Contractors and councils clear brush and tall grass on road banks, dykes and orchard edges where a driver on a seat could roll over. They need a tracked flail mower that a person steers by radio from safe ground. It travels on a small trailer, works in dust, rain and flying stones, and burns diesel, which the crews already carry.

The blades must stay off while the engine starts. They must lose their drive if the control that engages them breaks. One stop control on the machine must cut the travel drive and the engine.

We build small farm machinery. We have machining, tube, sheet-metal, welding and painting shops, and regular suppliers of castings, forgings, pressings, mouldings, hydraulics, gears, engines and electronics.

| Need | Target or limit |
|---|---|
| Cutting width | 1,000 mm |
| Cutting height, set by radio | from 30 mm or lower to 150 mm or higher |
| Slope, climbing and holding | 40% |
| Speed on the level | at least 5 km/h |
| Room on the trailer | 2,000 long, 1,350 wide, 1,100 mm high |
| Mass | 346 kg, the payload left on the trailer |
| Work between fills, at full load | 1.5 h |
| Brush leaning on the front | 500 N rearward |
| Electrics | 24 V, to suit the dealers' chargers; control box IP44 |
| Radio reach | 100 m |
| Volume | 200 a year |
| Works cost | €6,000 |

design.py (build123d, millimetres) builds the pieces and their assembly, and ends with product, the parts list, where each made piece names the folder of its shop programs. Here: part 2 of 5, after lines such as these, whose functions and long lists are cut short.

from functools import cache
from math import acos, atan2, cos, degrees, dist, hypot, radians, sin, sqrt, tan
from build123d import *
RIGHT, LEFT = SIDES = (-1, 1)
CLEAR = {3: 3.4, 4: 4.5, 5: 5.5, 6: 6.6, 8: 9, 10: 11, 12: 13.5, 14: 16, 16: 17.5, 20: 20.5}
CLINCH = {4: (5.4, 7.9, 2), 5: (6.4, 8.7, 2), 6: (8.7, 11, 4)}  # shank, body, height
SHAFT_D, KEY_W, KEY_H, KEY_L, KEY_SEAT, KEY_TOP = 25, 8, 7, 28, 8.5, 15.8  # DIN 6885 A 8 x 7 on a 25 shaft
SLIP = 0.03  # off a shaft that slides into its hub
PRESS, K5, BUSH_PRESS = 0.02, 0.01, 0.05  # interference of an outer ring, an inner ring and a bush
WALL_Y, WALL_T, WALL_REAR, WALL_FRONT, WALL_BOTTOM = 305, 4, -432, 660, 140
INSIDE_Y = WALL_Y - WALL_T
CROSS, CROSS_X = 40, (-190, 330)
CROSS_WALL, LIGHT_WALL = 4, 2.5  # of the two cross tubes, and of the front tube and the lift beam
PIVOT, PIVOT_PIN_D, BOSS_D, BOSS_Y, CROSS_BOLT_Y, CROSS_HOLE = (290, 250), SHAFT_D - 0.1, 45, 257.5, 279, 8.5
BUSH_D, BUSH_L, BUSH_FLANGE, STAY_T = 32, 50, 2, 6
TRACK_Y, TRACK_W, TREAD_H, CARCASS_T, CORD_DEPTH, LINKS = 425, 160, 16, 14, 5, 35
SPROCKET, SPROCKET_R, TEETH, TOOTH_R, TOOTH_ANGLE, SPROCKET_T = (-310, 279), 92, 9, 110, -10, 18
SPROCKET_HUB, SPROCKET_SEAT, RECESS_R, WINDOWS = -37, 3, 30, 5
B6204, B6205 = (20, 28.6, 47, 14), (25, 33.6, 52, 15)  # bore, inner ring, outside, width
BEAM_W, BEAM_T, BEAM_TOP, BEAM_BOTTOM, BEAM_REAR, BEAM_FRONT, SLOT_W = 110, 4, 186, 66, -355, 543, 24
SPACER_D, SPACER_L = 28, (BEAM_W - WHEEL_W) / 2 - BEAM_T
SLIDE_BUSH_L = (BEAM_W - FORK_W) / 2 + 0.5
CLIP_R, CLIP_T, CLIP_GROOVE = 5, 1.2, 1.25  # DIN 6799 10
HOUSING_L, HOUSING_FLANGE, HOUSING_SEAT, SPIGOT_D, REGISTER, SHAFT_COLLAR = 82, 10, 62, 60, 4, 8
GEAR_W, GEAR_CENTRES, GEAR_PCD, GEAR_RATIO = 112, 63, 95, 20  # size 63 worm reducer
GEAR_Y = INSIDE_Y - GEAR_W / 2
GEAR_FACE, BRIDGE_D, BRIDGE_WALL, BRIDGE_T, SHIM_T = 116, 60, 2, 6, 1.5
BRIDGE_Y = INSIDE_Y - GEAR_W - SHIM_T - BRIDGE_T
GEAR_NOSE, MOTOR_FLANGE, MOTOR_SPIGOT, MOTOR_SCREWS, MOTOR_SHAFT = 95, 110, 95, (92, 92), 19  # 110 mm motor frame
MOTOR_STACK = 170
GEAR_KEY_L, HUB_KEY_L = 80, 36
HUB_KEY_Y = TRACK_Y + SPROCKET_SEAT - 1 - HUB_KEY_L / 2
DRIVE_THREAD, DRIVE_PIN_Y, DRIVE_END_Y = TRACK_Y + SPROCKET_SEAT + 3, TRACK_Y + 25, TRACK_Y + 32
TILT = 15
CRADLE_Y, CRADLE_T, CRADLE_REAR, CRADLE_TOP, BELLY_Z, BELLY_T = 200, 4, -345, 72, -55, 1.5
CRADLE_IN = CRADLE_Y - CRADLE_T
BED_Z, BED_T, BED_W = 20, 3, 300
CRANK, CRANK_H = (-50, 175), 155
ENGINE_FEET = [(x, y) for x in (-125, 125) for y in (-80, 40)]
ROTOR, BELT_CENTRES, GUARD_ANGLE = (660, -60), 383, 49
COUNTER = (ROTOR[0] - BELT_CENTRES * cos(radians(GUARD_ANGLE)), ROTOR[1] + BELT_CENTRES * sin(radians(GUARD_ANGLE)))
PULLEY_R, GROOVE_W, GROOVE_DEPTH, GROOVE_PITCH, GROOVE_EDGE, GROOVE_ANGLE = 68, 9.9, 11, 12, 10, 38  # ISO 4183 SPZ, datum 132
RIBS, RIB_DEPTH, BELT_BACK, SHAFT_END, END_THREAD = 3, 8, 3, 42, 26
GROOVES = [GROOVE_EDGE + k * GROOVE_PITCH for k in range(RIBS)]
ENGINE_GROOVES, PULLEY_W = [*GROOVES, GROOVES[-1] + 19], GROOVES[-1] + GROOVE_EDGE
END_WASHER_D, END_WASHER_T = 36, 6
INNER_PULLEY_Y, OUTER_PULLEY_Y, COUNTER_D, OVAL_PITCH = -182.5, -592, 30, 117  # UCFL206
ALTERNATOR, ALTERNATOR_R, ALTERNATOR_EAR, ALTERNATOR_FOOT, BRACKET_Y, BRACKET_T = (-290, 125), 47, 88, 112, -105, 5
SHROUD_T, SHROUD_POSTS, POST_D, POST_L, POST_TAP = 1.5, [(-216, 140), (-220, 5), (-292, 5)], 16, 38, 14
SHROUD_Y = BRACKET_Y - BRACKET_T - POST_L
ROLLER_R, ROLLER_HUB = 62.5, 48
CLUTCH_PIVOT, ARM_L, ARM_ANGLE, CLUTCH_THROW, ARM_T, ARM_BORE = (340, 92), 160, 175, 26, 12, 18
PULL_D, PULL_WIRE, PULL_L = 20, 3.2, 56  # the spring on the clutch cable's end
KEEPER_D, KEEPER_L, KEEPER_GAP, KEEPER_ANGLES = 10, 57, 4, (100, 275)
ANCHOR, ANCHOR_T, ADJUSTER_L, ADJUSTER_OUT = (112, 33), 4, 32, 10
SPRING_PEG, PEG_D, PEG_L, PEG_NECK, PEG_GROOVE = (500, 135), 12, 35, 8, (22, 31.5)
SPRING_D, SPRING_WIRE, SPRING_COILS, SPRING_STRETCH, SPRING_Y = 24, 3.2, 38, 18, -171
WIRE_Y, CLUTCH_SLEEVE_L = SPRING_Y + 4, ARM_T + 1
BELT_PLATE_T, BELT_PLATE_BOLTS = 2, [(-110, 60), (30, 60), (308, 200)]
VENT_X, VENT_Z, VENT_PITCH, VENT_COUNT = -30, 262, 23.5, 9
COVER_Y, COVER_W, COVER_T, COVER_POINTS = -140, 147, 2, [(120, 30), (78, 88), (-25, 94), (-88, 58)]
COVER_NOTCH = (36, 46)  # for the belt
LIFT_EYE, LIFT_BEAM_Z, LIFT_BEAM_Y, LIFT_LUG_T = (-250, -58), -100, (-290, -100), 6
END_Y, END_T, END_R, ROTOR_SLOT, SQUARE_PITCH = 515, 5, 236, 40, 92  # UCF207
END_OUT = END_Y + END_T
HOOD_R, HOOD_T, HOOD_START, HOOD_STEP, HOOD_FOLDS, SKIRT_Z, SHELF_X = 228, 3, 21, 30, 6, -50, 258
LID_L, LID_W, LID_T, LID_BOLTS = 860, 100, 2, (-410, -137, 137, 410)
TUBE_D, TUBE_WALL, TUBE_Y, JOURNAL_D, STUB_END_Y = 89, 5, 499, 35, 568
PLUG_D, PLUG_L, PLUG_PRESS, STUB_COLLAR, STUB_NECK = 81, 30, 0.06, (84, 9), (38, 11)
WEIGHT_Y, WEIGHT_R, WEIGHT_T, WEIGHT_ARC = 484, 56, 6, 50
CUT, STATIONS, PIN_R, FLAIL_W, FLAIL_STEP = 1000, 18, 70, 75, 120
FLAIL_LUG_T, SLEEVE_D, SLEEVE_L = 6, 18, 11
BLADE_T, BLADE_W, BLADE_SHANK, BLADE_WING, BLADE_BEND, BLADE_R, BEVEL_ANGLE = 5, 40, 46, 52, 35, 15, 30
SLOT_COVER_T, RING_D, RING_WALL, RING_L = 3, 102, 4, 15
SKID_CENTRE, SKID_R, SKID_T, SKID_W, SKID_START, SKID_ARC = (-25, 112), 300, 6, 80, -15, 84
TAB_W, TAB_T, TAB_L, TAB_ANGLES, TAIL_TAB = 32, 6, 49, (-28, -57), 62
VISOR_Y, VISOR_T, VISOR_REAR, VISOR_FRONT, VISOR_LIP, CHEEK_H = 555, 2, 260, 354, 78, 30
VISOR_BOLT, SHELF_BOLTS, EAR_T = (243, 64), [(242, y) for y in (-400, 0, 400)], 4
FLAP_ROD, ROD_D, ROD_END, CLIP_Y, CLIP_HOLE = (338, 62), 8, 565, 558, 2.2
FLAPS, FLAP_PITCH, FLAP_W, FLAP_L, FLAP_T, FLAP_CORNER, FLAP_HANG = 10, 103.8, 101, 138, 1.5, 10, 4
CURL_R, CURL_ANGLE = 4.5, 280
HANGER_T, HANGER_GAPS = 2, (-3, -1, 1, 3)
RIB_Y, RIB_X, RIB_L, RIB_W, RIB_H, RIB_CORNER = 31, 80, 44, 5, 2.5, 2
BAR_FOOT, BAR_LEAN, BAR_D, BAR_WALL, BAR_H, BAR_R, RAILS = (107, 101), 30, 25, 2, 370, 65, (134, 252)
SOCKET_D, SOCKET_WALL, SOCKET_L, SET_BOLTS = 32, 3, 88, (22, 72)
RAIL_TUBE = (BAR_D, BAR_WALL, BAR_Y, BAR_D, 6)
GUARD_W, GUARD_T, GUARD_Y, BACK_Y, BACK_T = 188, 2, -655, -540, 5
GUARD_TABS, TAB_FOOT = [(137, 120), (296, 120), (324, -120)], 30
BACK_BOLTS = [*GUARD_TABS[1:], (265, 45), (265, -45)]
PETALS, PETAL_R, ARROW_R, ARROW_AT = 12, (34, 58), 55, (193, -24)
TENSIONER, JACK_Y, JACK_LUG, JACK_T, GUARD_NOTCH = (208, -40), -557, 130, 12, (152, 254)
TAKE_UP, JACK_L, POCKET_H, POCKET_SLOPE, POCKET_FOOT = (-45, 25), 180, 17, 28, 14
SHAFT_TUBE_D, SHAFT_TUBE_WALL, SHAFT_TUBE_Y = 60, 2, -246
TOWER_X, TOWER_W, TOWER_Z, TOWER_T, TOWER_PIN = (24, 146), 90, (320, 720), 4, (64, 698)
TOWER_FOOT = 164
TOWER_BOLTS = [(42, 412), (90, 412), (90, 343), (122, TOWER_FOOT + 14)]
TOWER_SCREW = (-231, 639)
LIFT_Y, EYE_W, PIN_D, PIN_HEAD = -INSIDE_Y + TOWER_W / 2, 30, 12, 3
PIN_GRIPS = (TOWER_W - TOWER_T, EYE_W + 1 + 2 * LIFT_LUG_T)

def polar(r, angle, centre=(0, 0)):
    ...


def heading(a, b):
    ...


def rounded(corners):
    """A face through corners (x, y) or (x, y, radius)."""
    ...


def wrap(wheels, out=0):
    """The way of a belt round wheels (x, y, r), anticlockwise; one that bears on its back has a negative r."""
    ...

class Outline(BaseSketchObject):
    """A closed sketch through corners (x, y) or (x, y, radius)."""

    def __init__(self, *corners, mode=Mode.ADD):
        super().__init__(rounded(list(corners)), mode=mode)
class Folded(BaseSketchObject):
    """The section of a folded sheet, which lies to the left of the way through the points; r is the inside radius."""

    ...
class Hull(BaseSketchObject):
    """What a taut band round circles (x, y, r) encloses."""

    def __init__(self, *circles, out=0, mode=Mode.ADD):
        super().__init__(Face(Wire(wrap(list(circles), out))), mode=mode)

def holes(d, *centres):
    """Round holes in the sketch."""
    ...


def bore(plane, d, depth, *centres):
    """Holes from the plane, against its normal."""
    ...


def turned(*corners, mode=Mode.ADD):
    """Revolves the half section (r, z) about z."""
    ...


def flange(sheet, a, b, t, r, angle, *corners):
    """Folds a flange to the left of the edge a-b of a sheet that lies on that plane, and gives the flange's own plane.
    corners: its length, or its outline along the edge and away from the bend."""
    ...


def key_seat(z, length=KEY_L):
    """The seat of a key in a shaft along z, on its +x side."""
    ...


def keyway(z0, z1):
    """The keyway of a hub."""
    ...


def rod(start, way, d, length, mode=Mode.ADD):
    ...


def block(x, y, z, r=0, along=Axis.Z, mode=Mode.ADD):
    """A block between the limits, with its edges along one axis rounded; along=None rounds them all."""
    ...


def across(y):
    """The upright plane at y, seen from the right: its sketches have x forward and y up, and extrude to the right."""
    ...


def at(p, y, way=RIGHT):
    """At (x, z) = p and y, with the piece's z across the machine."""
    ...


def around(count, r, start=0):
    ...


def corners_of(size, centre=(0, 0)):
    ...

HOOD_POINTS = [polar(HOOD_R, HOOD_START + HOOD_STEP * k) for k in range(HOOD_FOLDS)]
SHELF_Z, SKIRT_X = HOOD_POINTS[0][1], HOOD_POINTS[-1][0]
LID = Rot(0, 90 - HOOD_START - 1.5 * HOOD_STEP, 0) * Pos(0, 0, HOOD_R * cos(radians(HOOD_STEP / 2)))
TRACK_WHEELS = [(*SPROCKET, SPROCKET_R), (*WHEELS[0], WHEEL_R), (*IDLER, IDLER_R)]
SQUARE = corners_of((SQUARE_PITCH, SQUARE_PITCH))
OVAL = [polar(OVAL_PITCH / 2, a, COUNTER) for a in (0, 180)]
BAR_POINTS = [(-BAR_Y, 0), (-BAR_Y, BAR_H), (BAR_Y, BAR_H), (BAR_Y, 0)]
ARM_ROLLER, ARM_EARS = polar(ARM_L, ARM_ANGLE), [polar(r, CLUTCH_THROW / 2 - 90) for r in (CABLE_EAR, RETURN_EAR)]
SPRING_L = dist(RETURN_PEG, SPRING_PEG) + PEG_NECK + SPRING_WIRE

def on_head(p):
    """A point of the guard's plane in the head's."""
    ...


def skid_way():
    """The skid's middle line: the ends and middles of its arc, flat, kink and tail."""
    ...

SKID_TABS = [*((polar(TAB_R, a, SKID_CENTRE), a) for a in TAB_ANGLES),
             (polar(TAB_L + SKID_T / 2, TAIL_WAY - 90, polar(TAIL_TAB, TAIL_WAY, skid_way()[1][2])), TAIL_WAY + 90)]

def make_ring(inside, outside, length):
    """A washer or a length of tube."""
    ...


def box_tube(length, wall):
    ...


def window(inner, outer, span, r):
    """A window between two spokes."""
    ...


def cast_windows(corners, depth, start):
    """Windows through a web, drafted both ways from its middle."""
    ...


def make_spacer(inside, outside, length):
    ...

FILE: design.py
def make_slide_bush():
    return make_spacer(20.25, SLOT_W - 0.4, SLIDE_BUSH_L)


def make_sprocket_spacer():
    return make_spacer(SHAFT_D + 0.25, 33, TRACK_Y + SPROCKET_HUB - WALL_Y - HOUSING_SEAT - B6205[3])


def sprocket_casting(stock=0):
    with BuildPart() as p:
        with BuildSketch() as disc:
            Circle(SPROCKET_R - 0.2)
            with PolarLocations(0, TEETH):
                Outline((80, -16), (TOOTH_R, -6, 7), (TOOTH_R, 6, 7), (80, 16))
            fillet(disc.vertices().filter_by(lambda v: hypot(v.X, v.Y) < SPROCKET_R), 8)
        extrude(amount=SPROCKET_T / 2, both=True, taper=2)
        turned((0, SPROCKET_HUB - stock), (26, SPROCKET_HUB - stock), (27, -SPROCKET_T / 2, 4), (33, -SPROCKET_T / 2), (33, 0), (0, 0))
        cast_windows(window(47, 73, 23, 8), SPROCKET_T / 2, 45)
    return p.part


def make_sprocket():
    r, top = SHAFT_D / 2, SPROCKET_T / 2
    with BuildPart() as p:
        add(sprocket_casting())
        turned((0, SPROCKET_HUB), (r + 0.5, SPROCKET_HUB), (r, SPROCKET_HUB + 0.5), (r, SPROCKET_SEAT), (RECESS_R, SPROCKET_SEAT), (RECESS_R, top),
               (0, top), mode=Mode.SUBTRACT)
        keyway(SPROCKET_HUB, SPROCKET_SEAT)
    return p.part


def housing_corners():
    """The spigot that centres the reducer, flange and barrel; inside, the seat of a 6205 and the groove of its DIN 472 circlip."""
    r, seat, clip = B6205[2] / 2, HOUSING_SEAT, HOUSING_SEAT + B6205[3]
    spigot, tip = (SPIGOT_D - SLIP) / 2, 1 - WALL_T - REGISTER
    return [(22, tip), (spigot - 0.5, tip), (spigot, tip + 0.5), (spigot, 0), (58, 0), (58, HOUSING_FLANGE),
            (35, HOUSING_FLANGE, 4),
            (33, HOUSING_L), (r + 0.6, HOUSING_L), (r, HOUSING_L - 0.6), (r, clip + 2.15), (27.5, clip + 2.15), (27.5, clip), (r, clip), (r, seat), (22, seat)]


def make_axle_housing():
    with BuildPart() as p:
        turned(*housing_corners())
        bore(Plane.XY.offset(HOUSING_FLANGE), CLEAR[8], HOUSING_FLANGE, *around(4, GEAR_PCD / 2, 45))
    return p.part


def make_bridge_tube():
    """It ties the two reducers together, and takes the moment of the overhung sprockets off the walls."""
    return make_ring(BRIDGE_D - 2 * BRIDGE_WALL, BRIDGE_D, 2 * BRIDGE_Y)


def bridge_plate(t):
    with BuildPart() as p:
        with BuildSketch():
            RectangleRounded(GEAR_PCD - 8, GEAR_PCD - 8, 10)
            holes(BRIDGE_D - 10, (0, 0))
            holes(CLEAR[8], *around(4, GEAR_PCD / 2, 45))
        extrude(amount=t)
    return p.part


def make_bridge_flange():
    return bridge_plate(BRIDGE_T)


def make_bridge_shim():
    """The bridge is welded short; shims cut from 0.5 to 3 mm sheet fill the gap that the frame leaves."""
    return bridge_plate(SHIM_T)


def drive_shaft_corners():
    """z is the distance from the machine's middle. The collar is short: with its nut off the shaft can be driven 58 inward, which frees the sprocket."""
    r, inner, collar, seat, nose = SHAFT_D / 2 - SLIP / 2, GEAR_Y - GEAR_W / 2 + 4, WALL_Y + HOUSING_SEAT, (SHAFT_D + K5) / 2, TRACK_Y + SPROCKET_SEAT - 1
    return [(0, inner), (r - 1, inner), (r, inner + 1), (r, collar - SHAFT_COLLAR), (16, collar - SHAFT_COLLAR), (16, collar),
            (seat, collar), (seat, collar + B6205[3]), (r, collar + B6205[3] + 1),
            (r, nose - 0.5), (r - 0.5, nose), (8, nose), (8, DRIVE_END_Y - 1.5), (6.5, DRIVE_END_Y), (0, DRIVE_END_Y)]


def make_drive_shaft():
    with BuildPart() as p:
        turned(*drive_shaft_corners())
        key_seat(GEAR_Y, GEAR_KEY_L)
        key_seat(HUB_KEY_Y, HUB_KEY_L + KEY_W)
        bore(Plane.XZ.offset(8), 4, 16, (0, DRIVE_PIN_Y))
    return p.part


def make_track():
    """An endless rubber track on steel cords: guide lugs inside, a hole for each tooth, and a chevron tread."""
    cord = Wire(wrap(TRACK_WHEELS, CORD_DEPTH))
    first = cord.param_at_point((*polar(SPROCKET_R + CORD_DEPTH, TOOTH_ANGLE + 4 * 360 / TEETH, SPROCKET), 0))
    w = TRACK_W / 2

    def link(k):
        u = (first + k / LINKS) % 1
        way = cord.tangent_at(u)
        return Location(Plane(cord.position_at(u), x_dir=way, z_dir=way.cross(Vector(0, 0, 1))))

    def taper(low, high, z0, z1):
        return Solid.make_loft([Wire.make_polygon([(*q, z) for q in corners]) for corners, z in ((low, z0), (high, z1))], ruled=True)

    outer = CARCASS_T - CORD_DEPTH
    guide = taper([(-15, 13), (15, 13), (15, 24), (-15, 24)], [(-6, 15), (6, 15), (6, 21), (-6, 21)], -CORD_DEPTH + 1, -CORD_DEPTH - 28)
    tread = taper([(-20, 15), (18, 15), (18, 34), (4, 38), (4, 48), (17, w - 1), (-11, w - 1), (-20, 44)],
                  [(-15, 19), (13, 19), (13, 30), (0, 34), (0, 48), (11, w - 4), (-6, w - 4), (-15, 44)], outer - 3, outer + TREAD_H)
    lugs = [guide, tread, guide.mirror(Plane.XZ), tread.mirror(Plane.XZ)]
    with BuildPart() as p:
        with BuildSketch():
            Hull(*TRACK_WHEELS, out=CARCASS_T)
            Hull(*TRACK_WHEELS, mode=Mode.SUBTRACT)
        extrude(amount=w, both=True)
        add([link(k + 0.5) * lug for k in range(LINKS) for lug in lugs])
        add([link(k) * Solid.make_box(38, 24, 30, Plane((-19, -12, -15))) for k in range(LINKS)], mode=Mode.SUBTRACT)
    return p.part


# Track gearmotor, about its output

def make_gear_case():
    w, f, nose = GEAR_W / 2, MOTOR_FLANGE / 2, Plane((GEAR_NOSE, GEAR_CENTRES, 0), x_dir=(0, 1, 0), z_dir=(1, 0, 0))
    with BuildPart() as p:
        block((-72, 72), (-72, 102), (-w + 5, w - 5), 22)
        rod((0, 0, -w), (0, 0, 1), GEAR_FACE, GEAR_W)
        block((72, GEAR_NOSE), (GEAR_CENTRES - f, GEAR_CENTRES + f), (-f, f), 6, Axis.X)
        rod((0, 0, -w), (0, 0, 1), 40.1, GEAR_W, Mode.SUBTRACT)
        rod((0, 0, -24), (0, 0, 1), 108, 48, Mode.SUBTRACT)
        rod((-62, GEAR_CENTRES, 0), (1, 0, 0), 35.1, 62 + GEAR_NOSE - 10, Mode.SUBTRACT)
        bore(nose, 30.1, 10, (0, 0))
        bore(nose, MOTOR_SPIGOT, 4, (0, 0))
        bore(nose, 8, 16, *corners_of(MOTOR_SCREWS))
        for plane in (Plane.XY.offset(w), Plane.XY.reverse().offset(w)):
            bore(plane, 8, 18, *around(4, GEAR_PCD / 2, 45))
            bore(plane, SPIGOT_D, REGISTER, (0, 0))
    return p.part


def make_gear_wheel():
    w, r = GEAR_W / 2, SHAFT_D / 2
    with BuildPart() as p:
        turned((r, -w), (20, -w), (20, -23.9), (26, -23.9), (26, -12), (50, -12), (50, 12), (26, 12), (26, 23.9), (20, 23.9), (20, w), (r, w))
        keyway(-w, w)
    return p.part


def motor_key(clearance=0, mode=Mode.ADD):
    block((6, 12.5 + 3 * clearance), (-3, 3), (-36 - 50 * clearance, -8 + 50 * clearance), mode=mode)  # DIN 6885 6 x 6


def make_gear_worm():
    """Along z from the reducer's flange, with a keyed bore for the motor's shaft."""
    r = MOTOR_SHAFT / 2
    with BuildPart() as p:
        turned((0, -156.9), (17.5, -156.9), (17.5, -140), (10, -140), (10, -125), (12.8, -125), (12.8, -65), (10, -65), (10, -55), (17.5, -55),
               (17.5, -10.1), (15, -10.1), (15, -5), (r, -5), (r, -42), (0, -42))
        motor_key(0.1, Mode.SUBTRACT)
    return p.part


def make_motor_case():
    """Along z from its flange: stator, then the brake and Hall sensors under the end cap."""
    f, r, z = MOTOR_FLANGE / 2, MOTOR_SHAFT / 2 + 0.05, MOTOR_STACK
    with BuildPart() as p:
        block((-f, f), (-f, f), (0, 10), 6)
        turned((0, -3), (MOTOR_SPIGOT / 2, -3), (MOTOR_SPIGOT / 2, 0), (50, 0), (50, z + 7), (52, z + 7), (52, z + 17), (46, z + 17), (46, z + 60, 8), (0, z + 60))
        block((-25, 25), (40, 64), (100, 148), 4, Axis.Y)
        turned((0, -3), (r, -3), (r, 20), (31, 20), (31, z), (r, z), (r, z + 29), (36, z + 29), (36, z + 41), (r, z + 41), (r, z + 51), (0, z + 51),
               mode=Mode.SUBTRACT)
        bore(Plane.XY.offset(10), CLEAR[8], 10, *corners_of(MOTOR_SCREWS))
    return p.part


def make_motor_rotor():
    r, z = MOTOR_SHAFT / 2, MOTOR_STACK
    with BuildPart() as p:
        turned((0, -40), (r - 0.5, -40), (r, -39.5), (r, 20.1), (30.3, 20.1), (30.3, z - 0.1), (r, z - 0.1), (r, z + 32), (35, z + 32), (35, z + 38),
               (r, z + 38), (r, z + 50), (0, z + 50))
        motor_key()
    return p.part


# Cradle

def cradle_side(top):
    """top: the corners from the hood back to the engine bay."""
    hood = [(ROTOR[0] + x, ROTOR[1] + z) for x, z in HOOD_POINTS[-1:-3:-1]]
    ear = LIFT_BEAM_Z - CROSS / 2 - 12
    Outline((CRADLE_REAR, 20, 10), (CRADLE_REAR, BELLY_Z, 10), (LIFT_EYE[0] - 36, ear, 12), (LIFT_EYE[0] + 36, ear, 12),
            (LIFT_EYE[0] + 130, BELLY_Z, 30), (hood[0][0], BELLY_Z),
            *hood, *top, (-200, CRADLE_TOP, 30))
    holes(BOSS_D + 0.3, (0, 0))


def lift_beam_hole():
    """The beam lies on its lower edge."""
    with Locations((LIFT_EYE[0], LIFT_BEAM_Z + 0.3)):
        RectangleRounded(CROSS + 0.6, CROSS + 0.6, 4, mode=Mode.SUBTRACT)


def make_right_cradle_side():
    """Behind the countershaft a horn rises to the pulley cover's free end."""
    x, z = COUNTER
    slope = heading(*COVER_POINTS[2:])
    horn = [(x + a, z + b) for a, b in (polar(COVER_T, slope + 90, polar(along, slope, COVER_POINTS[2])) for along in (45, 70))]
    toe = polar(46, heading(*HOOD_POINTS[4:2:-1]), (ROTOR[0] + HOOD_POINTS[4][0], ROTOR[1] + HOOD_POINTS[4][1]))
    with BuildPart() as p:
        with BuildSketch():
            cradle_side([toe, (toe[0], SPRING_PEG[1] + 25, 20), (x + 82, z + 42, 30), (horn[0][0], z + 42, 6), *horn, (x - 115, z + 15, 20),
                         (x - 115, CRADLE_TOP, 20)])
            holes(COUNTER_D + 8, COUNTER)
            holes(CLEAR[14], *OVAL)
            holes(12.5, CLUTCH_PIVOT)
            holes(CLEAR[6], *BELT_PLATE_BOLTS)
            holes(PEG_D + 0.2, SPRING_PEG)
            lift_beam_hole()
        extrude(amount=CRADLE_T)
    return p.part


def make_left_cradle_side():
    with BuildPart() as p:
        with BuildSketch():
            cradle_side([(COUNTER[0], CRADLE_TOP, 30)])
        extrude(amount=CRADLE_T)
    return p.part


def make_belly_pan():
    rear = CRADLE_REAR + 5
    with BuildPart() as p:
        with BuildSketch(across(0)):
            Folded(BELLY_T, BELLY_T, (rear, BELLY_Z + 45), (rear, BELLY_Z), (ROTOR[0] + SKIRT_X, BELLY_Z))
        extrude(amount=CRADLE_IN, both=True)
        block((LIFT_EYE[0] - 50, LIFT_EYE[0] + 50), (BRACKET_Y - BRACKET_T - 0.3, BRACKET_Y + 0.3), (BELLY_Z, BELLY_Z + BELLY_T), mode=Mode.SUBTRACT)
        bore(Plane.XY.offset(BELLY_Z + BELLY_T), 16, BELLY_T, *((x, y) for x in (rear + 25, CRANK[0], 130) for y in (-150, 150)))  # drains
    return p.part


def make_engine_bed():
    x, foot = BED_W / 2, BELLY_Z + BELLY_T - BED_Z
    with BuildPart() as p:
        with BuildSketch(across(0)):
            Folded(BED_T, BED_T, (x, foot), (x, 0), (-x, 0), (-x, foot))
        extrude(amount=CRADLE_IN, both=True)
        bore(Plane.XY, CLEAR[10], BED_T, *ENGINE_FEET)
    return p.part


def make_alternator_bracket():
    """It carries the alternator above the belly pan, and the lift beam's inner end below it."""
    x, z = ALTERNATOR
    front, low, top = CRANK[0] - BED_W / 2, LIFT_BEAM_Z - CROSS / 2 - 12, z + ALTERNATOR_EAR + 18
    with BuildPart() as p:
        with BuildSketch():
            Outline((front, top - 30, 15), (x + 40, top, 20), (x - 42, top, 12), (x - 42, z + 68, 8), (x + 48, z + 60, 25), (x + 48, z - 60, 25),
                    (x - 20, z - 68, 8), (x - 20, BELLY_Z + BELLY_T),
                    (LIFT_EYE[0] - 49.5, BELLY_Z + BELLY_T), (LIFT_EYE[0] - 49.5, BELLY_Z - 10), (LIFT_EYE[0] - 34, low, 12),
                    (LIFT_EYE[0] + 34, low, 12), (front, BELLY_Z - 10))
            holes(CLEAR[10], (x, z - ALTERNATOR_EAR))
            SlotArc(Edge.make_three_point_arc(*[polar(2 * ALTERNATOR_EAR, a, (x, z - ALTERNATOR_EAR)) for a in (82, 90, 98)]), CLEAR[10], mode=Mode.SUBTRACT)
            lift_beam_hole()
        extrude(amount=BRACKET_T)
    return p.part


def make_alternator_stay():
    """It takes the rear lug of the alternator's foot, so that the bracket isn't bent."""
    x, z = ALTERNATOR[0], ALTERNATOR[1] - ALTERNATOR_EAR
    front, floor = CRANK[0] - BED_W / 2, BELLY_Z + BELLY_T
    with BuildPart() as p:
        with BuildSketch():
            Outline((front, floor), (front, BED_Z - 8), (x + 12, z + 16, 15), (x - 17, z + 16, 14), (x - 17, floor))
            holes(CLEAR[10], (x, z))
        extrude(amount=BRACKET_T)
    return p.part


def make_shroud_post():
    with BuildPart() as p:
        Cylinder(POST_D / 2, POST_L, align=(Align.CENTER, Align.CENTER, Align.MIN))
        bore(Plane.XY.offset(POST_L), 6, POST_TAP, (0, 0))
    return p.part


def make_alternator_shroud():
    """It covers the alternator's belt and pulley; its front flange shuts the room behind the belt plate."""
    t, rear, front, low, step = SHROUD_T, (-356, 178), (-131, 243), -8, (CRANK[0] - BED_W / 2 - 4, BED_Z + 4)
    lip, wing, high = POST_L - 3 - t, SHROUD_Y + CRADLE_Y - 3 - 2 * t, front[1] - 1 - CRADLE_TOP - 8
    with BuildPart() as p:
        with BuildSketch():
            Outline((rear[0], low), rear, front, (front[0], step[1], 5), (*step, 3), (step[0], low, 5))
            holes(CLEAR[6], *SHROUD_POSTS)
        extrude(amount=t)
        flange(Plane.XY, (rear[0], low), (rear[0], rear[1] - 0.5), t, t, -90, lip)
        flange(Plane.XY, polar(0.5, heading(rear, front), rear), polar(-0.5, heading(rear, front), front), t, t, -90, lip)
        flange(Plane.XY, (front[0], front[1] - 1), (front[0], CRADLE_TOP + 8), t, t, 90, (0, 0), (high, 0), (high, wing, 5), (-28, wing, 5), (-28, 6, 5))
    return p.part


def make_lift_beam():
    return box_tube(LIFT_BEAM_Y[1] - LIFT_BEAM_Y[0], LIGHT_WALL)


def make_lift_lug():
    foot = LIFT_BEAM_Z + CROSS / 2 - LIFT_EYE[1]
    with BuildPart() as p:
        with BuildSketch():
            Outline((-17, foot), (17, foot), (17, 17, 17), (-17, 17, 17))
            holes(PIN_D + 0.3, (0, 0))
        extrude(amount=LIFT_LUG_T)
    return p.part


def make_cradle_boss():
    length, r = BOSS_Y - BUSH_FLANGE - 0.5 - CRADLE_IN, (BUSH_D - BUSH_PRESS) / 2
    with BuildPart() as p:
        turned((r, 0), (BOSS_D / 2 - 1, 0), (BOSS_D / 2, 1), (BOSS_D / 2, length - 1), (BOSS_D / 2 - 1, length), (r + 0.5, length), (r, length - 0.5))
        bore(Plane.YZ.offset(BOSS_D / 2), 6, BOSS_D / 2, (0, length - BUSH_L / 2))
    return p.part


def make_belt_plate():
    rear, front, slope = (-135, 274), (300, 330), 7
    with BuildPart() as p:
        with BuildSketch():
            Outline((rear[0], 48, 8), (318, 48, 8), (318, 290, 10), (front[0], 305), front, rear)
            holes(CLEAR[6], *BELT_PLATE_BOLTS)
            with Locations(*(polar(VENT_PITCH * k, slope, (VENT_X, VENT_Z)) for k in range(VENT_COUNT))):
                Hull((0, 0, 3), (*polar(62, -42), 2.5), mode=Mode.SUBTRACT)
        extrude(amount=BELT_PLATE_T)
        flange(Plane.XY, rear, front, BELT_PLATE_T, BELT_PLATE_T, -90, 72)
    return p.part


def make_belt_keeper():
    """It stands just off the engine's pulley, so that the slack belt bows out of the grooves."""
    with BuildPart() as p:
        Cylinder(KEEPER_D / 2, KEEPER_L, align=(Align.CENTER, Align.CENTER, Align.MIN))
    return p.part


def make_pulley_cover():
    """About the countershaft. Its front leg stands on the hood."""
    front = COVER_POINTS[0][0]
    a, b = ((ROTOR[0] + x - COUNTER[0], ROTOR[1] + z - COUNTER[1]) for x, z in HOOD_POINTS[4:2:-1])
    foot = a[1] + (front - a[0]) * (b[1] - a[1]) / (b[0] - a[0])
    with BuildPart() as p:
        with BuildSketch():
            Folded(COVER_T, COVER_T, (front, foot), *COVER_POINTS)
        extrude(amount=COVER_W)
        way = heading(*COVER_POINTS[2:])
        with BuildSketch(Plane((*COVER_POINTS[3], 0), x_dir=(*polar(1, way), 0), z_dir=(*polar(1, way + 90), 0))):
            RectangleRounded(2 * COVER_NOTCH[0], 2 * COVER_NOTCH[1], 5)
        extrude(amount=COVER_T, mode=Mode.SUBTRACT)
    return p.part


def make_clutch_arm():
    """The cable lifts its roller into the belt's slack run. Let go, or if the cable parts, it falls back and the belt has 42 mm of slack."""
    with BuildPart() as p:
        with BuildSketch():
            Hull((0, 0, 20), (*ARM_ROLLER, 14))
            Hull((0, 0, 18), (*ARM_EARS[0], 14))
            holes(ARM_BORE, (0, 0))
            holes(12, ARM_ROLLER)
            holes(PEG_D + 0.2, *ARM_EARS)
        extrude(amount=ARM_T)
    return p.part


def make_clutch_sleeve():
    return make_spacer(12.25, ARM_BORE - 0.1, CLUTCH_SLEEVE_L)


def make_spring_peg():
    """Its groove takes a spring's hook."""
    r, (a, b) = PEG_D / 2, PEG_GROOVE
    with BuildPart() as p:
        turned((0, 0), (r, 0), (r, a), (PEG_NECK / 2, a), (PEG_NECK / 2, b), (r, b), (r, PEG_L - 1), (r - 1, PEG_L), (0, PEG_L))
    return p.part


def make_clutch_spring():
    """It draws the roller off the belt. 3.1 N/mm: 56 N released, 98 N engaged."""
    return make_ring(SPRING_D - 2 * SPRING_WIRE, SPRING_D, SPRING_L)


def make_cable_spring():
    """Between the cable and the arm, eye to eye along z. 20 N/mm: the lever's last 15 mm of cable bring it to 340 N, and the belt's slack run to 115 N."""
    r = (PULL_D - PULL_WIRE) / 2
    with BuildPart() as p:
        turned((r - PULL_WIRE / 2, 6), (PULL_D / 2, 6), (PULL_D / 2, PULL_L - 6), (r - PULL_WIRE / 2, PULL_L - 6))
        with Locations(*(at((0, z), 0) for z in (0, PULL_L))):
            Torus(r, PULL_WIRE / 2)
    return p.part


def make_cable_anchor():
    foot = -CRADLE_IN - WIRE_Y
    with BuildPart() as p:
        with BuildSketch():
            Outline((foot, -27), (9, -9, 6), (9, 9, 6), (foot, 18))
            holes(CLEAR[6], (0, 0))
        extrude(amount=ANCHOR_T)
    return p.part


# Belt drive

def groove_corners(r, z, depth=GROOVE_DEPTH):
    narrow = GROOVE_W / 2 - depth * tan(radians(GROOVE_ANGLE / 2))
    return [(r, z - GROOVE_W / 2), (r - depth, z - narrow), (r - depth, z + narrow), (r, z + GROOVE_W / 2)]


def pulley_dishes(width):
    """The cast hollows on both sides of the web."""
    for z, way in ((0, 1), (width, -1)):
        floor = z + way * (width / 2 - 6)
        turned((24, z - way * 5), (26, floor, 4), (48, floor, 4), (50.5, z - way * 5), mode=Mode.SUBTRACT)


def pulley(grooves):
    width, r = grooves[-1] + GROOVE_EDGE, SHAFT_D / 2
    with BuildPart() as p:
        turned((r, 0.5), (r + 0.5, 0), (PULLEY_R, 0), *(q for z in grooves for q in groove_corners(PULLEY_R, z)),
               (PULLEY_R, width), (r + 0.5, width), (r, width - 0.5))
        pulley_dishes(width)
        keyway(0, width)
    return p.part


def make_pulley():
    return pulley(GROOVES)


def make_engine_pulley():
    return pulley(ENGINE_GROOVES)


def make_belt(wheels, ribs):
    """A wedge belt of SPZ section, or several under one back, round wheels that are given by their rims."""
    middles = [(k - (ribs - 1) / 2) * GROOVE_PITCH for k in range(ribs)]
    edge = middles[-1] + GROOVE_W / 2
    section = [(BELT_BACK, -edge), *([(1, -edge)] * (ribs > 1)),
               *(q for z in middles for q in ((1, z - GROOVE_W / 2), *groove_corners(0, z, RIB_DEPTH), (1, z + GROOVE_W / 2))), (BELT_BACK, edge)]
    section = list(dict.fromkeys(section))
    with BuildPart() as p:
        for run in wrap(wheels):
            way = run.tangent_at(0)
            face = Plane(run.position_at(0), x_dir=way.cross(Vector(0, 0, 1)), z_dir=-way) * rounded(section)
            add(Solid.sweep(face, run))
    return p.part


def make_engine_belt():
    """Three ribs carry 14 kW."""
    roller = polar(ARM_L, ARM_ANGLE - CLUTCH_THROW, CLUTCH_PIVOT)  # the belt has the shape that it runs in, with the roller lifted
    return make_belt([(*CRANK, PULLEY_R), (*roller, -ROLLER_R - BELT_BACK), (*COUNTER, PULLEY_R)], RIBS)


def make_rotor_belt():
    """With its roller at the slot's end it has 30 mm of slack; it needs 25 to pass over a rim."""
    return make_belt([(0, 0, PULLEY_R), (*TENSIONER, -ROLLER_R - BELT_BACK), (BELT_CENTRES, 0, PULLEY_R)], RIBS)


def make_alternator_belt():
    return make_belt([(*ALTERNATOR, ALTERNATOR_R), (*CRANK, PULLEY_R)], 1)


def make_pulley_washer():
    return make_ring(CLEAR[10], END_WASHER_D, END_WASHER_T)


def pulley_seat(z, way):
    """The corners of a shaft's end for a pulley, from its shoulder at z outward."""
    r, end = SHAFT_D / 2 - SLIP / 2, z + way * SHAFT_END
    return [(r, z), (r, end - way), (r - 1, end), (5, end), (5, end - way * END_THREAD), (0, end - way * END_THREAD)]


def make_countershaft():
    length, r = INNER_PULLEY_Y - OUTER_PULLEY_Y, COUNTER_D / 2 - SLIP / 2
    with BuildPart() as p:
        turned(*pulley_seat(0, -1)[::-1], (r - 0.5, 0), (r, 0.5), (r, length - 0.5), (r - 0.5, length), *pulley_seat(length, 1))
        key_seat(-SHAFT_END / 2)
        key_seat(length + SHAFT_END / 2)
    return p.part


def bearing_seat(d, high):
    turned((0, 0), (d / 2 + 7.05, 0), (d / 2 + 7.05, 10), (d / 2 + 10, 10), (d / 2 + 10, high - 12), (d / 2 + 7.05, high - 12), (d / 2 + 7.05, high),
           (0, high), mode=Mode.SUBTRACT)


def make_oval_housing():
    with BuildPart() as p:  # UCFL206
        with BuildSketch():
            Hull((-OVAL_PITCH / 2, 0, 15.5), (0, 0, 40), (OVAL_PITCH / 2, 0, 15.5), (0, 0.001, 40))
            holes(CLEAR[14], (-OVAL_PITCH / 2, 0), (OVAL_PITCH / 2, 0))
        extrude(amount=13)
        turned((0, 0), (39, 0), (39, 31, 5), (0, 31))
        bearing_seat(COUNTER_D, 40)
    return p.part


def make_square_housing():
    with BuildPart() as p:  # UCF207
        with BuildSketch():
            RectangleRounded(117, 117, 12.5)
            holes(14, *SQUARE)
        extrude(amount=16)
        turned((0, 0), (47, 0), (45, 34, 5), (0, 34))
        bearing_seat(JOURNAL_D, 44)
    return p.part


def make_insert(d, high):
    """The inner ring and balls of a housed bearing, with its collar."""
    r = d / 2
    with BuildPart() as p:
        turned((r, 2), (r + 7, 2), (r + 7, 10.05), (r + 9.95, 10.05), (r + 9.95, high - 12.05), (r + 7, high - 12.05), (r + 7, high), (r, high))
        bore(Plane.YZ.offset(r + 7), 6, 8, (0, high - 4.5))
    return p.part


def make_roller_hub():
    with BuildPart() as p:
        turned((6.1, 0), (12, 0), (12, 16), (16, 16), (16, ROLLER_HUB - 16), (12, ROLLER_HUB - 16), (12, ROLLER_HUB), (6.1, ROLLER_HUB))
    return p.part


def make_roller():
    a, b = 2, ROLLER_HUB - 2
    with BuildPart() as p:
        turned((12.05, 12), (24, 12), (24, 21), (ROLLER_R - 3, 21), (ROLLER_R - 3, a), (ROLLER_R, a), (ROLLER_R, b), (ROLLER_R - 3, b),
               (ROLLER_R - 3, 27), (24, 27), (24, 36), (12.05, 36),
               (12.05, 32.05), (16.05, 32.05), (16.05, 15.95), (12.05, 15.95))
    return p.part


def make_roller_spacer():
    return make_spacer(12.5, SPACER_D, BACK_Y - BACK_T - OUTER_PULLEY_Y - (ROLLER_HUB - PULLEY_W) / 2)


# Belt guard

def guard_corners(half):
    """The stretched octagon, clockwise from the rear end of its upper edge."""
    c = half * tan(radians(22.5))
    return [(-c, half), (BELT_CENTRES + c, half), (BELT_CENTRES + half, c), (BELT_CENTRES + half, -c), (BELT_CENTRES + c, -half), (-c, -half),
            (-half, -c), (-half, c)]


def make_belt_guard():
    t, half = GUARD_T, GUARD_W / 2 - 2 * GUARD_T
    corners, deep = guard_corners(half), BACK_Y - BACK_T - GUARD_Y - 2 * GUARD_T
    upright = GUARD_ANGLE - TILT + 90
    with BuildPart() as p:
        with BuildSketch():
            Outline(*corners)
            for x in (0, BELT_CENTRES):
                for k in range(PETALS):
                    Hull(*((*polar(r, upright + 360 * k / PETALS, (x, 0)), size) for r, size in zip(PETAL_R, (2.5, 3))), mode=Mode.SUBTRACT)
        extrude(amount=t)
        with BuildSketch(Plane.XY.offset(t)):  # the arrow is only sunk, so that no finger passes
            for start in (upright + 10, upright + 190):
                SlotArc(Edge.make_three_point_arc(*[polar(ARROW_R, start + a, ARROW_AT) for a in (0, 78, 156)]), 7)
                Outline(polar(ARROW_R + 7, start + 8, ARROW_AT), polar(ARROW_R - 7, start + 8, ARROW_AT), polar(ARROW_R, start - 7, ARROW_AT))
        extrude(amount=-0.3, mode=Mode.SUBTRACT)
        edges = list(zip(corners, corners[1:] + corners[:1]))
        edges[4:5] = [(corners[4], (GUARD_NOTCH[1], -half)), ((GUARD_NOTCH[0], -half), corners[5])]
        for a, b in edges:
            start, end, width = polar(0.2, heading(a, b), a), polar(-0.2, heading(a, b), b), dist(a, b) - 0.4
            tabs = sorted(abs(x - start[0]) for x, z in GUARD_TABS if a[1] == b[1] and z * a[1] > 0 and min(a[0], b[0]) < x < max(a[0], b[0]))
            w, root = TAB_FOOT / 2, deep - 2 * t
            reliefs = [q for x in tabs[::-1] for q in ((x + w + 3, deep), (x + w + 3, root - 3), (x + w, root - 3), (x + w, root), (x - w, root),
                                                       (x - w, root - 3), (x - w - 3, root - 3), (x - w - 3, deep))]
            wall = flange(Plane.XY, start, end, t, t, -90, (0, 0), (width, 0), (width, deep), *reliefs, (0, deep))
            for x in tabs:
                hole = abs(GUARD_TABS[0][1]) - GUARD_W / 2 - t
                tab = flange(wall, (x - w, root), (x + w, root), t, t, 90, (0, 0), (2 * w, 0), (2 * w, hole + 14, 8), (0, hole + 14, 8))
                bore(tab.offset(t), CLEAR[10], t, (w, hole))
    return p.part


def make_roller_pocket():
    """It shuts the notch in the guard's lower wall, under the roller's rim; the jack bolt passes its corner."""
    t, (rear, front), wall, deep = GUARD_T, GUARD_NOTCH, -GUARD_W / 2, BACK_Y - BACK_T - GUARD_Y - 2 * GUARD_T
    floor = wall - POCKET_H
    with BuildPart() as p:
        with BuildSketch():
            Folded(t, t, (front + POCKET_FOOT, wall), (front, wall), (front - POCKET_SLOPE, floor), (rear + POCKET_SLOPE, floor), (rear, wall),
                   (rear - POCKET_FOOT, wall))
        extrude(amount=deep)
        with BuildSketch():
            Outline((rear - 30, wall + 5), *(polar(way * 15, heading((rear, wall), (rear + POCKET_SLOPE, floor)) + 90, (rear + POCKET_SLOPE / 2, wall - POCKET_H / 2))
                                             for way in (1, -1)), (rear - 30, floor - 5))
        extrude(amount=BACK_Y - BACK_T - JACK_Y + 7, dir=(0, 0, 1), mode=Mode.SUBTRACT)
    return p.part


def jack_point(distance, aside=0):
    """On the jack bolt's line, behind the tensioner, in the guard's plane."""
    return polar(aside, GUARD_ANGLE + 90, polar(-distance, GUARD_ANGLE, TENSIONER))


def make_backing_plate():
    with BuildPart() as p:
        with BuildSketch():
            Outline(*guard_corners(GUARD_W / 2))
            for x, z in GUARD_TABS:
                with Locations((x, z / 2)):
                    RectangleRounded(TAB_FOOT + 4, abs(z) + 32, 10)
            Hull((*jack_point(JACK_LUG), 20), (*jack_point(0), 30))
            holes(COUNTER_D + 8, (0, 0))
            holes(CLEAR[14], (0, OVAL_PITCH / 2), (0, -OVAL_PITCH / 2))
            holes(CLEAR[10], GUARD_TABS[0], *BACK_BOLTS)
            with Locations(jack_point(-sum(TAKE_UP) / 2)):
                SlotCenterToCenter(TAKE_UP[1] - TAKE_UP[0], CLEAR[12], rotation=GUARD_ANGLE, mode=Mode.SUBTRACT)
            with Locations((BELT_CENTRES, 0)):
                RectangleRounded(123, 123, 15, rotation=GUARD_ANGLE, mode=Mode.SUBTRACT)
        extrude(amount=BACK_T)
    return p.part


def make_guard_spacer():
    return make_spacer(CLEAR[10], 24, -BACK_Y - END_OUT)


def make_shaft_tube():
    return make_ring(SHAFT_TUBE_D - 2 * SHAFT_TUBE_WALL, SHAFT_TUBE_D, SHAFT_TUBE_Y - BACK_Y)


def make_jack_lug():
    foot = JACK_Y - BACK_Y + BACK_T
    with BuildPart() as p:
        with BuildSketch():
            Outline((-14, foot), (14, foot), (14, 13, 8), (-14, 13, 8))
            holes(10, (0, 0))
        extrude(amount=JACK_T)
    return p.part

# Head

def make_end_plate():
    nose = degrees(acos(SHELF_Z / END_R))
    with BuildPart() as p:
        with BuildSketch():
            with BuildLine():
                ThreePointArc(polar(END_R, 90 - nose), (0, END_R), polar(END_R, 194))
                Polyline(polar(END_R, 194), (0, 0), polar(END_R, 90 - nose))
            make_face()
            Outline(polar(END_R, 194), (2, -188, 130), (150, -100, 300), (241, 30, 60), (SHELF_X, 50, 8), (SHELF_X, SHELF_Z), (0, SHELF_Z))
            with Locations((0, -END_R / 2)):
                SlotCenterToCenter(END_R, ROTOR_SLOT, rotation=90, mode=Mode.SUBTRACT)
            holes(CLEAR[12], *SQUARE, *(q for q, _ in SKID_TABS))
            holes(CLEAR[10], VISOR_BOLT, *map(on_head, BACK_BOLTS))
        extrude(amount=END_T)
    return p.part


def make_hood():
    with BuildPart() as p:
        with BuildSketch(across(0)):
            Folded(HOOD_T, HOOD_T, (SHELF_X, SHELF_Z), *HOOD_POINTS, (SKIRT_X, SKIRT_Z))
        extrude(amount=END_Y, both=True)
        bore(Plane.XY.offset(SHELF_Z), CLEAR[8], HOOD_T, *SHELF_BOLTS)
        with BuildSketch(Plane(LID)):
            for a, b in zip(LID_BOLTS, LID_BOLTS[1:]):
                with Locations((0, (a + b) / 2)):
                    RectangleRounded(LID_W - 36, b - a - 40, 10)
        extrude(amount=-HOOD_T, mode=Mode.SUBTRACT)
        bore(Plane(LID), CLINCH[6][0], HOOD_T, *((0, y) for y in LID_BOLTS))
    return p.part


def make_hood_lid():
    with BuildPart() as p:
        with BuildSketch():
            RectangleRounded(LID_W, LID_L, 8)
            holes(CLEAR[6], *((0, y) for y in LID_BOLTS))
        extrude(amount=LID_T)
    return p.part


def make_slot_cover():
    with BuildPart() as p:
        with BuildSketch():
            Outline((-62, 62, 14), (-62, -62, 14), (-32, -152, 10), (32, -152, 10), (62, -62, 14), (62, 62, 14))
            holes(ROTOR_SLOT, (0, 0))
            holes(CLEAR[12], *SQUARE)
        extrude(amount=SLOT_COVER_T)
    return p.part


def make_wrap_ring():
    return make_ring(RING_D - 2 * RING_WALL, RING_D, RING_L)


def tube_seat(way):
    """The corners of the bored seat at one end of the rotor's tube."""
    r = PLUG_D / 2
    return [(r + 0.5, way * TUBE_Y), (r, way * (TUBE_Y - 0.5)), (r, way * (TUBE_Y - PLUG_L - 2))]


def make_rotor_tube():
    with BuildPart() as p:
        with BuildSketch():
            Circle(TUBE_D / 2)
            holes(TUBE_D - 2 * TUBE_WALL, (0, 0))
        extrude(amount=TUBE_Y, both=True)
        for seat in map(tube_seat, SIDES):
            turned((0, seat[0][1]), *seat, (0, seat[-1][1]), mode=Mode.SUBTRACT)
        bore(Plane.XZ.offset(TUBE_D / 2), 4, TUBE_WALL + 1, (0, 0))  # vent
    return p.part


# The rotor is too long for the lathe: its journals and pulley seat are ground between centres after welding
def stub_plug():
    """The corners of a stub's plug, collar and neck. It is pressed into the tube up to the collar, and welded; z is the distance from the machine's middle."""
    r, collar, neck = (PLUG_D + PLUG_PRESS) / 2, STUB_COLLAR[0] / 2, STUB_NECK[0] / 2
    end, face = TUBE_Y - PLUG_L, TUBE_Y + STUB_COLLAR[1]
    return [(0, end), (r - 1, end), (r, end + 2), (r, TUBE_Y), (collar, TUBE_Y), (collar, face), (neck, face, 2), (neck, face + STUB_NECK[1]),
            (JOURNAL_D / 2 - SLIP / 2, face + STUB_NECK[1])]


def make_drive_stub():
    r = JOURNAL_D / 2 - SLIP / 2
    with BuildPart() as p:
        turned(*stub_plug(), (r, -OUTER_PULLEY_Y - 1), (r - 1, -OUTER_PULLEY_Y), *pulley_seat(-OUTER_PULLEY_Y, 1))
        key_seat(SHAFT_END / 2 - OUTER_PULLEY_Y)
    return p.part


def make_plain_stub():
    r = JOURNAL_D / 2 - SLIP / 2
    with BuildPart() as p:
        turned(*stub_plug(), (r, STUB_END_Y - 1), (r - 1, STUB_END_Y), (0, STUB_END_Y))
    return p.part


# Weights are sized and placed as the balancing machine shows, in two planes to grade G6.3; here each plane has two that cancel
def make_balance_weight():
    with BuildPart() as p:
        with BuildSketch():
            Circle(WEIGHT_R)
            holes(TUBE_D, (0, 0))
            Outline((0, 0), *(polar(2 * WEIGHT_R, s * WEIGHT_ARC / 2) for s in SIDES), mode=Mode.INTERSECT)
        extrude(amount=WEIGHT_T / 2, both=True)
    return p.part


def make_flail_lug():
    with BuildPart() as p:
        with BuildSketch():
            Hull((0, 0, 17), (-45, 0, 25))
            holes(TUBE_D, (-PIN_R, 0))
            holes(12.5, (0, 0))
        extrude(amount=FLAIL_LUG_T)
    return p.part


def make_flail_sleeve():
    return make_spacer(12.25, SLEEVE_D, SLEEVE_L)


def blade_wing():
    """The plane of the wing's outer face: y runs from the bend to the tip."""
    x, z = polar(BLADE_R + BLADE_T, BLADE_BEND - 90, (BLADE_SHANK, BLADE_R + BLADE_T))
    return Plane((x, 0, z), x_dir=(0, -1, 0), z_dir=(-sin(radians(BLADE_BEND)), 0, cos(radians(BLADE_BEND))))


def blade_edges():
    """The two cutting edges in the wing's plane, with the steel to their left. They run its whole length, and leave a land of 0.6."""
    w = BLADE_W / 2 + 1
    return [((w, -25), (w, BLADE_WING + 4)), ((-w, BLADE_WING + 4), (-w, -25))]


def blade_blank():
    w = BLADE_W / 2
    with BuildPart() as p:
        with BuildSketch():
            Outline((BLADE_SHANK, -w), (BLADE_SHANK, w), (-w, w, w), (-w, -w, w))
            holes(SLEEVE_D + 0.5, (0, 0))
        extrude(amount=BLADE_T)
        flange(Plane.XY, (BLADE_SHANK, w), (BLADE_SHANK, -w), BLADE_T, BLADE_R, BLADE_BEND, BLADE_WING)
    return p.part


def make_blade():
    """It is ground on the wing's outer face, so that the bevels run out in the bend."""
    wing, run = blade_wing(), BLADE_T / tan(radians(BEVEL_ANGLE))
    with BuildPart() as p:
        add(blade_blank())
        for a, b in blade_edges():
            start = wing.from_local_coords((*a, 0))
            way = wing.from_local_coords((*b, 0)) - start
            wedge = [start, start + wing.z_dir.cross(way.normalized()) * run, start + wing.z_dir * BLADE_T]
            add(Solid.extrude(Face(Wire.make_polygon(wedge)), way), mode=Mode.SUBTRACT)
    return p.part


def make_skid():
    arc, kink, tail = skid_way()
    with BuildPart() as p:
        with BuildLine() as way:
            ThreePointArc(*arc)
            Line(arc[2], kink[0])
            ThreePointArc(*kink)
            Line(kink[2], tail)
        with BuildSketch(Plane((*arc[0], 0), x_dir=(*polar(1, SKID_START), 0), z_dir=(*polar(1, SKID_START - 90), 0))):
            Rectangle(SKID_T, SKID_W)
        sweep(path=way.line)
    return p.part


def make_skid_tab():
    w = TAB_W / 2
    with BuildPart() as p:
        with BuildSketch():
            Outline((TAB_L, -w), (TAB_L, w), (-18, w, 6), (-18, -w, 6))
            holes(CLEAR[12], (0, 0))
        extrude(amount=TAB_T)
    return p.part


def make_visor():
    t, y, tongue = VISOR_T, VISOR_Y - 2 * VISOR_T, END_Y - 5
    top, front, length = Plane.XY.offset(SHELF_Z), VISOR_FRONT - 3, VISOR_FRONT - 3 - VISOR_REAR - 0.5
    with BuildPart() as p:
        with BuildSketch(top):
            Outline((front, -y), (front, y), (VISOR_REAR, y), (VISOR_REAR, tongue, 2), (226, tongue, 5), (226, -tongue, 5), (VISOR_REAR, -tongue, 2),
                    (VISOR_REAR, -y))
            holes(CLEAR[8], *SHELF_BOLTS)
        extrude(amount=t)
        flange(top, (front, y - 0.5), (front, 0.5 - y), t, t, -VISOR_LIP, 34)
        high = CHEEK_H - 2 * t
        flange(top, (VISOR_REAR, y), (front - 0.5, y), t, t, -90, (0, 0), (length, 0), (length + 7, high + 5), (0, high, 3))
        flange(top, (front - 0.5, -y), (VISOR_REAR, -y), t, t, -90, (0, 0), (length, 0), (length, high, 3), (-7, high + 5))
        bore(across(-VISOR_Y), ROD_D + 0.5, 2 * VISOR_Y, FLAP_ROD)
    return p.part


def make_visor_ear():
    with BuildPart() as p:
        with BuildSketch():
            Outline((228, SHELF_Z - 3, 4), (228, 52, 8), (FLAP_ROD[0] + 11, 52, 8), (FLAP_ROD[0] + 11, SHELF_Z), (VISOR_REAR, SHELF_Z),
                    (VISOR_REAR - 3, SHELF_Z - 3))
            holes(CLEAR[10], VISOR_BOLT)
            holes(ROD_D + 0.5, FLAP_ROD)
        extrude(amount=EAR_T)
    return p.part


def make_rod_hanger():
    top = SHELF_Z - FLAP_ROD[1]
    with BuildPart() as p:
        with BuildSketch():
            Outline((-9, -9, 8), (9, -9, 8), (11, top), (-22, top))
            holes(CLEAR[8], (0, 0))
        extrude(amount=HANGER_T)
    return p.part


def make_flap_rod():
    with BuildPart() as p:
        Cylinder(ROD_D / 2, 2 * ROD_END)
        bore(Plane.YZ.offset(ROD_D / 2), CLIP_HOLE, ROD_D, (0, -CLIP_Y), (0, CLIP_Y))
    return p.part


def flap_blank():
    """About its rod; it hangs along x, with its face toward z."""
    w = FLAP_W / 2
    with BuildPart() as p:
        with BuildSketch(Plane.XY.offset(CURL_R)):
            Outline((0, -w), (FLAP_L, -w, FLAP_CORNER), (FLAP_L, w, FLAP_CORNER), (0, w))
        extrude(amount=FLAP_T)
        with BuildSketch(Plane.YZ):
            with Locations((0, CURL_R + FLAP_T / 2)):
                Rectangle(FLAP_W, FLAP_T)
        revolve(axis=Axis((0, 0, 0), (0, -1, 0)), revolution_arc=CURL_ANGLE)
    return p.part


def make_flap():
    with BuildPart() as p:
        add(flap_blank())
        for z, mode in ((CURL_R + FLAP_T, Mode.ADD), (CURL_R, Mode.SUBTRACT)):
            for side in SIDES:
                with BuildSketch(Plane((RIB_X, side * RIB_Y, z))):
                    RectangleRounded(RIB_L + 2 * RIB_H, RIB_W + 2 * RIB_H, RIB_CORNER + RIB_H)
                extrude(amount=RIB_H, taper=45, mode=mode)
    return p.part


def bent_tube(points, radius, d, wall):
    """A tube through points of the xy plane."""
    with BuildPart() as p:
        with BuildLine() as way:
            FilletPolyline(*points, radius=radius)
        with BuildSketch(Plane((*points[0], 0), z_dir=(*polar(1, heading(*points[:2])), 0))):
            Circle(d / 2)
            holes(d - 2 * wall, (0, 0))
        sweep(path=way.line)
    return p.part


def notched_tube(d, wall, half, onto, stop):
    """A tube along z between two of diameter onto, which run along x at z = +-half; it is sawn stop short of their axes."""
    with BuildPart() as p:
        with BuildSketch():
            Circle(d / 2)
            holes(d - 2 * wall, (0, 0))
        extrude(amount=half - stop, both=True)
        bore(Plane.YZ.offset(d), onto, 2 * d, (0, -half), (0, half))
        bore(Plane.XZ.offset(d / 2), 3, wall + 1, (0, 0))  # vent
    return p.part


def make_push_bar():
    return bent_tube(BAR_POINTS, BAR_R, BAR_D, BAR_WALL)


def make_push_rail():
    return notched_tube(*RAIL_TUBE)


def make_socket():
    with BuildPart() as p:
        add(make_ring(SOCKET_D - 2 * SOCKET_WALL, SOCKET_D, SOCKET_L))
        bore(Plane.YZ.reverse().offset(SOCKET_D / 2), CLEAR[8], SOCKET_D / 2, *((0, -z) for z in SET_BOLTS))
    return p.part


# Tower and lift actuator

def make_tower():
    """Its leg reaches down the wall, to spread the moment of the actuator, which hangs beside it."""
    t, (rear, front), (low, top) = TOWER_T, TOWER_X, TOWER_Z
    web, w, high, deep = Plane((front, LIFT_Y, 0), x_dir=(0, -1, 0), z_dir=(-1, 0, 0)), TOWER_W / 2 - 2 * t, top - 2 * t, front - rear - 2 * t
    length, leg = high - 0.5 - low, high - 0.5 - TOWER_FOOT
    with BuildPart() as p:
        with BuildSketch(web):
            Outline((-w, low), (w - 20, TOWER_FOOT, 5), (w, TOWER_FOOT), (w, high), (-w, high))
        extrude(amount=t)
        flange(web, (-w, low), (-w, high - 0.5), t, t, 90, (0, 0), (length + t, 0), (length + t, deep - 22), (0, deep - 22, 8))
        flange(web, (w, high - 0.5), (w, TOWER_FOOT), t, t, 90, (-t, 0), (leg, 0), (leg, 34, 10), (length, deep, 20), (-t, deep))
        flange(web, (0.5 - w, high), (w - 0.5, high), t, t, 90, (-t, 0), (2 * w - 1 + t, 0), (2 * w - 1 + t, deep), (-t, deep))
        bore(across(-INSIDE_Y), CLEAR[10], t, *TOWER_BOLTS)
        bore(across(-INSIDE_Y), 21, t, TOWER_PIN)
        bore(across(-INSIDE_Y + TOWER_W - t), PIN_D + 0.5, t, TOWER_PIN)
        bore(Plane.YZ.offset(front), CLEAR[6], t, TOWER_SCREW)
    return p.part


def make_tower_boss():
    return make_spacer(PIN_D + 0.25, SPACER_D, (TOWER_W - EYE_W) / 2 - TOWER_T - 0.5)


def clevis_corners(grip):
    """A head, the shank, and the groove for a DIN 6799 clip."""
    r, groove = PIN_D / 2 - 0.03, -grip - 0.3
    return [(0, PIN_HEAD), (8.5, PIN_HEAD), (9, PIN_HEAD - 0.5), (9, 0), (r, 0), (r, groove), (CLIP_R, groove), (CLIP_R, groove - CLIP_GROOVE),
            (r, groove - CLIP_GROOVE),
            (r, groove - 3.7), (r - 0.8, groove - 4.5), (0, groove - 4.5)]


def clevis_pin(grip):
    with BuildPart() as p:
        turned(*clevis_corners(grip))
    return p.part


def make_tower_pin():
    return clevis_pin(PIN_GRIPS[0])


def make_lift_pin():
    return clevis_pin(PIN_GRIPS[1])


def make_actuator_case():
    """It hangs from its eye: gearbox, motor and screw tube."""
    with BuildPart() as p:
        rod((0, -EYE_W / 2, 0), (0, 1, 0), 26, EYE_W)
        block((-12, 12), (-EYE_W / 2, EYE_W / 2), (-20, 0))
        block((-24, 73), (-27, 27), (-68, -20), 22)
        rod((47, 0, -68), (0, 0, -1), 50, 125)
        rod((0, 0, -68), (0, 0, -1), 42, 352)
        rod((0, 0, -200), (0, 0, -1), 25.1, 220, Mode.SUBTRACT)
        bore(across(-EYE_W / 2), PIN_D, EYE_W, (0, 0))
    return p.part


def make_actuator_rod():
    with BuildPart() as p:
        rod((0, -EYE_W / 2, 0), (0, 1, 0), 28, EYE_W)
        rod((0, 0, 0), (0, 0, 1), 25, 290)
        bore(across(-EYE_W / 2), PIN_D, EYE_W, (0, 0))
    return p.part
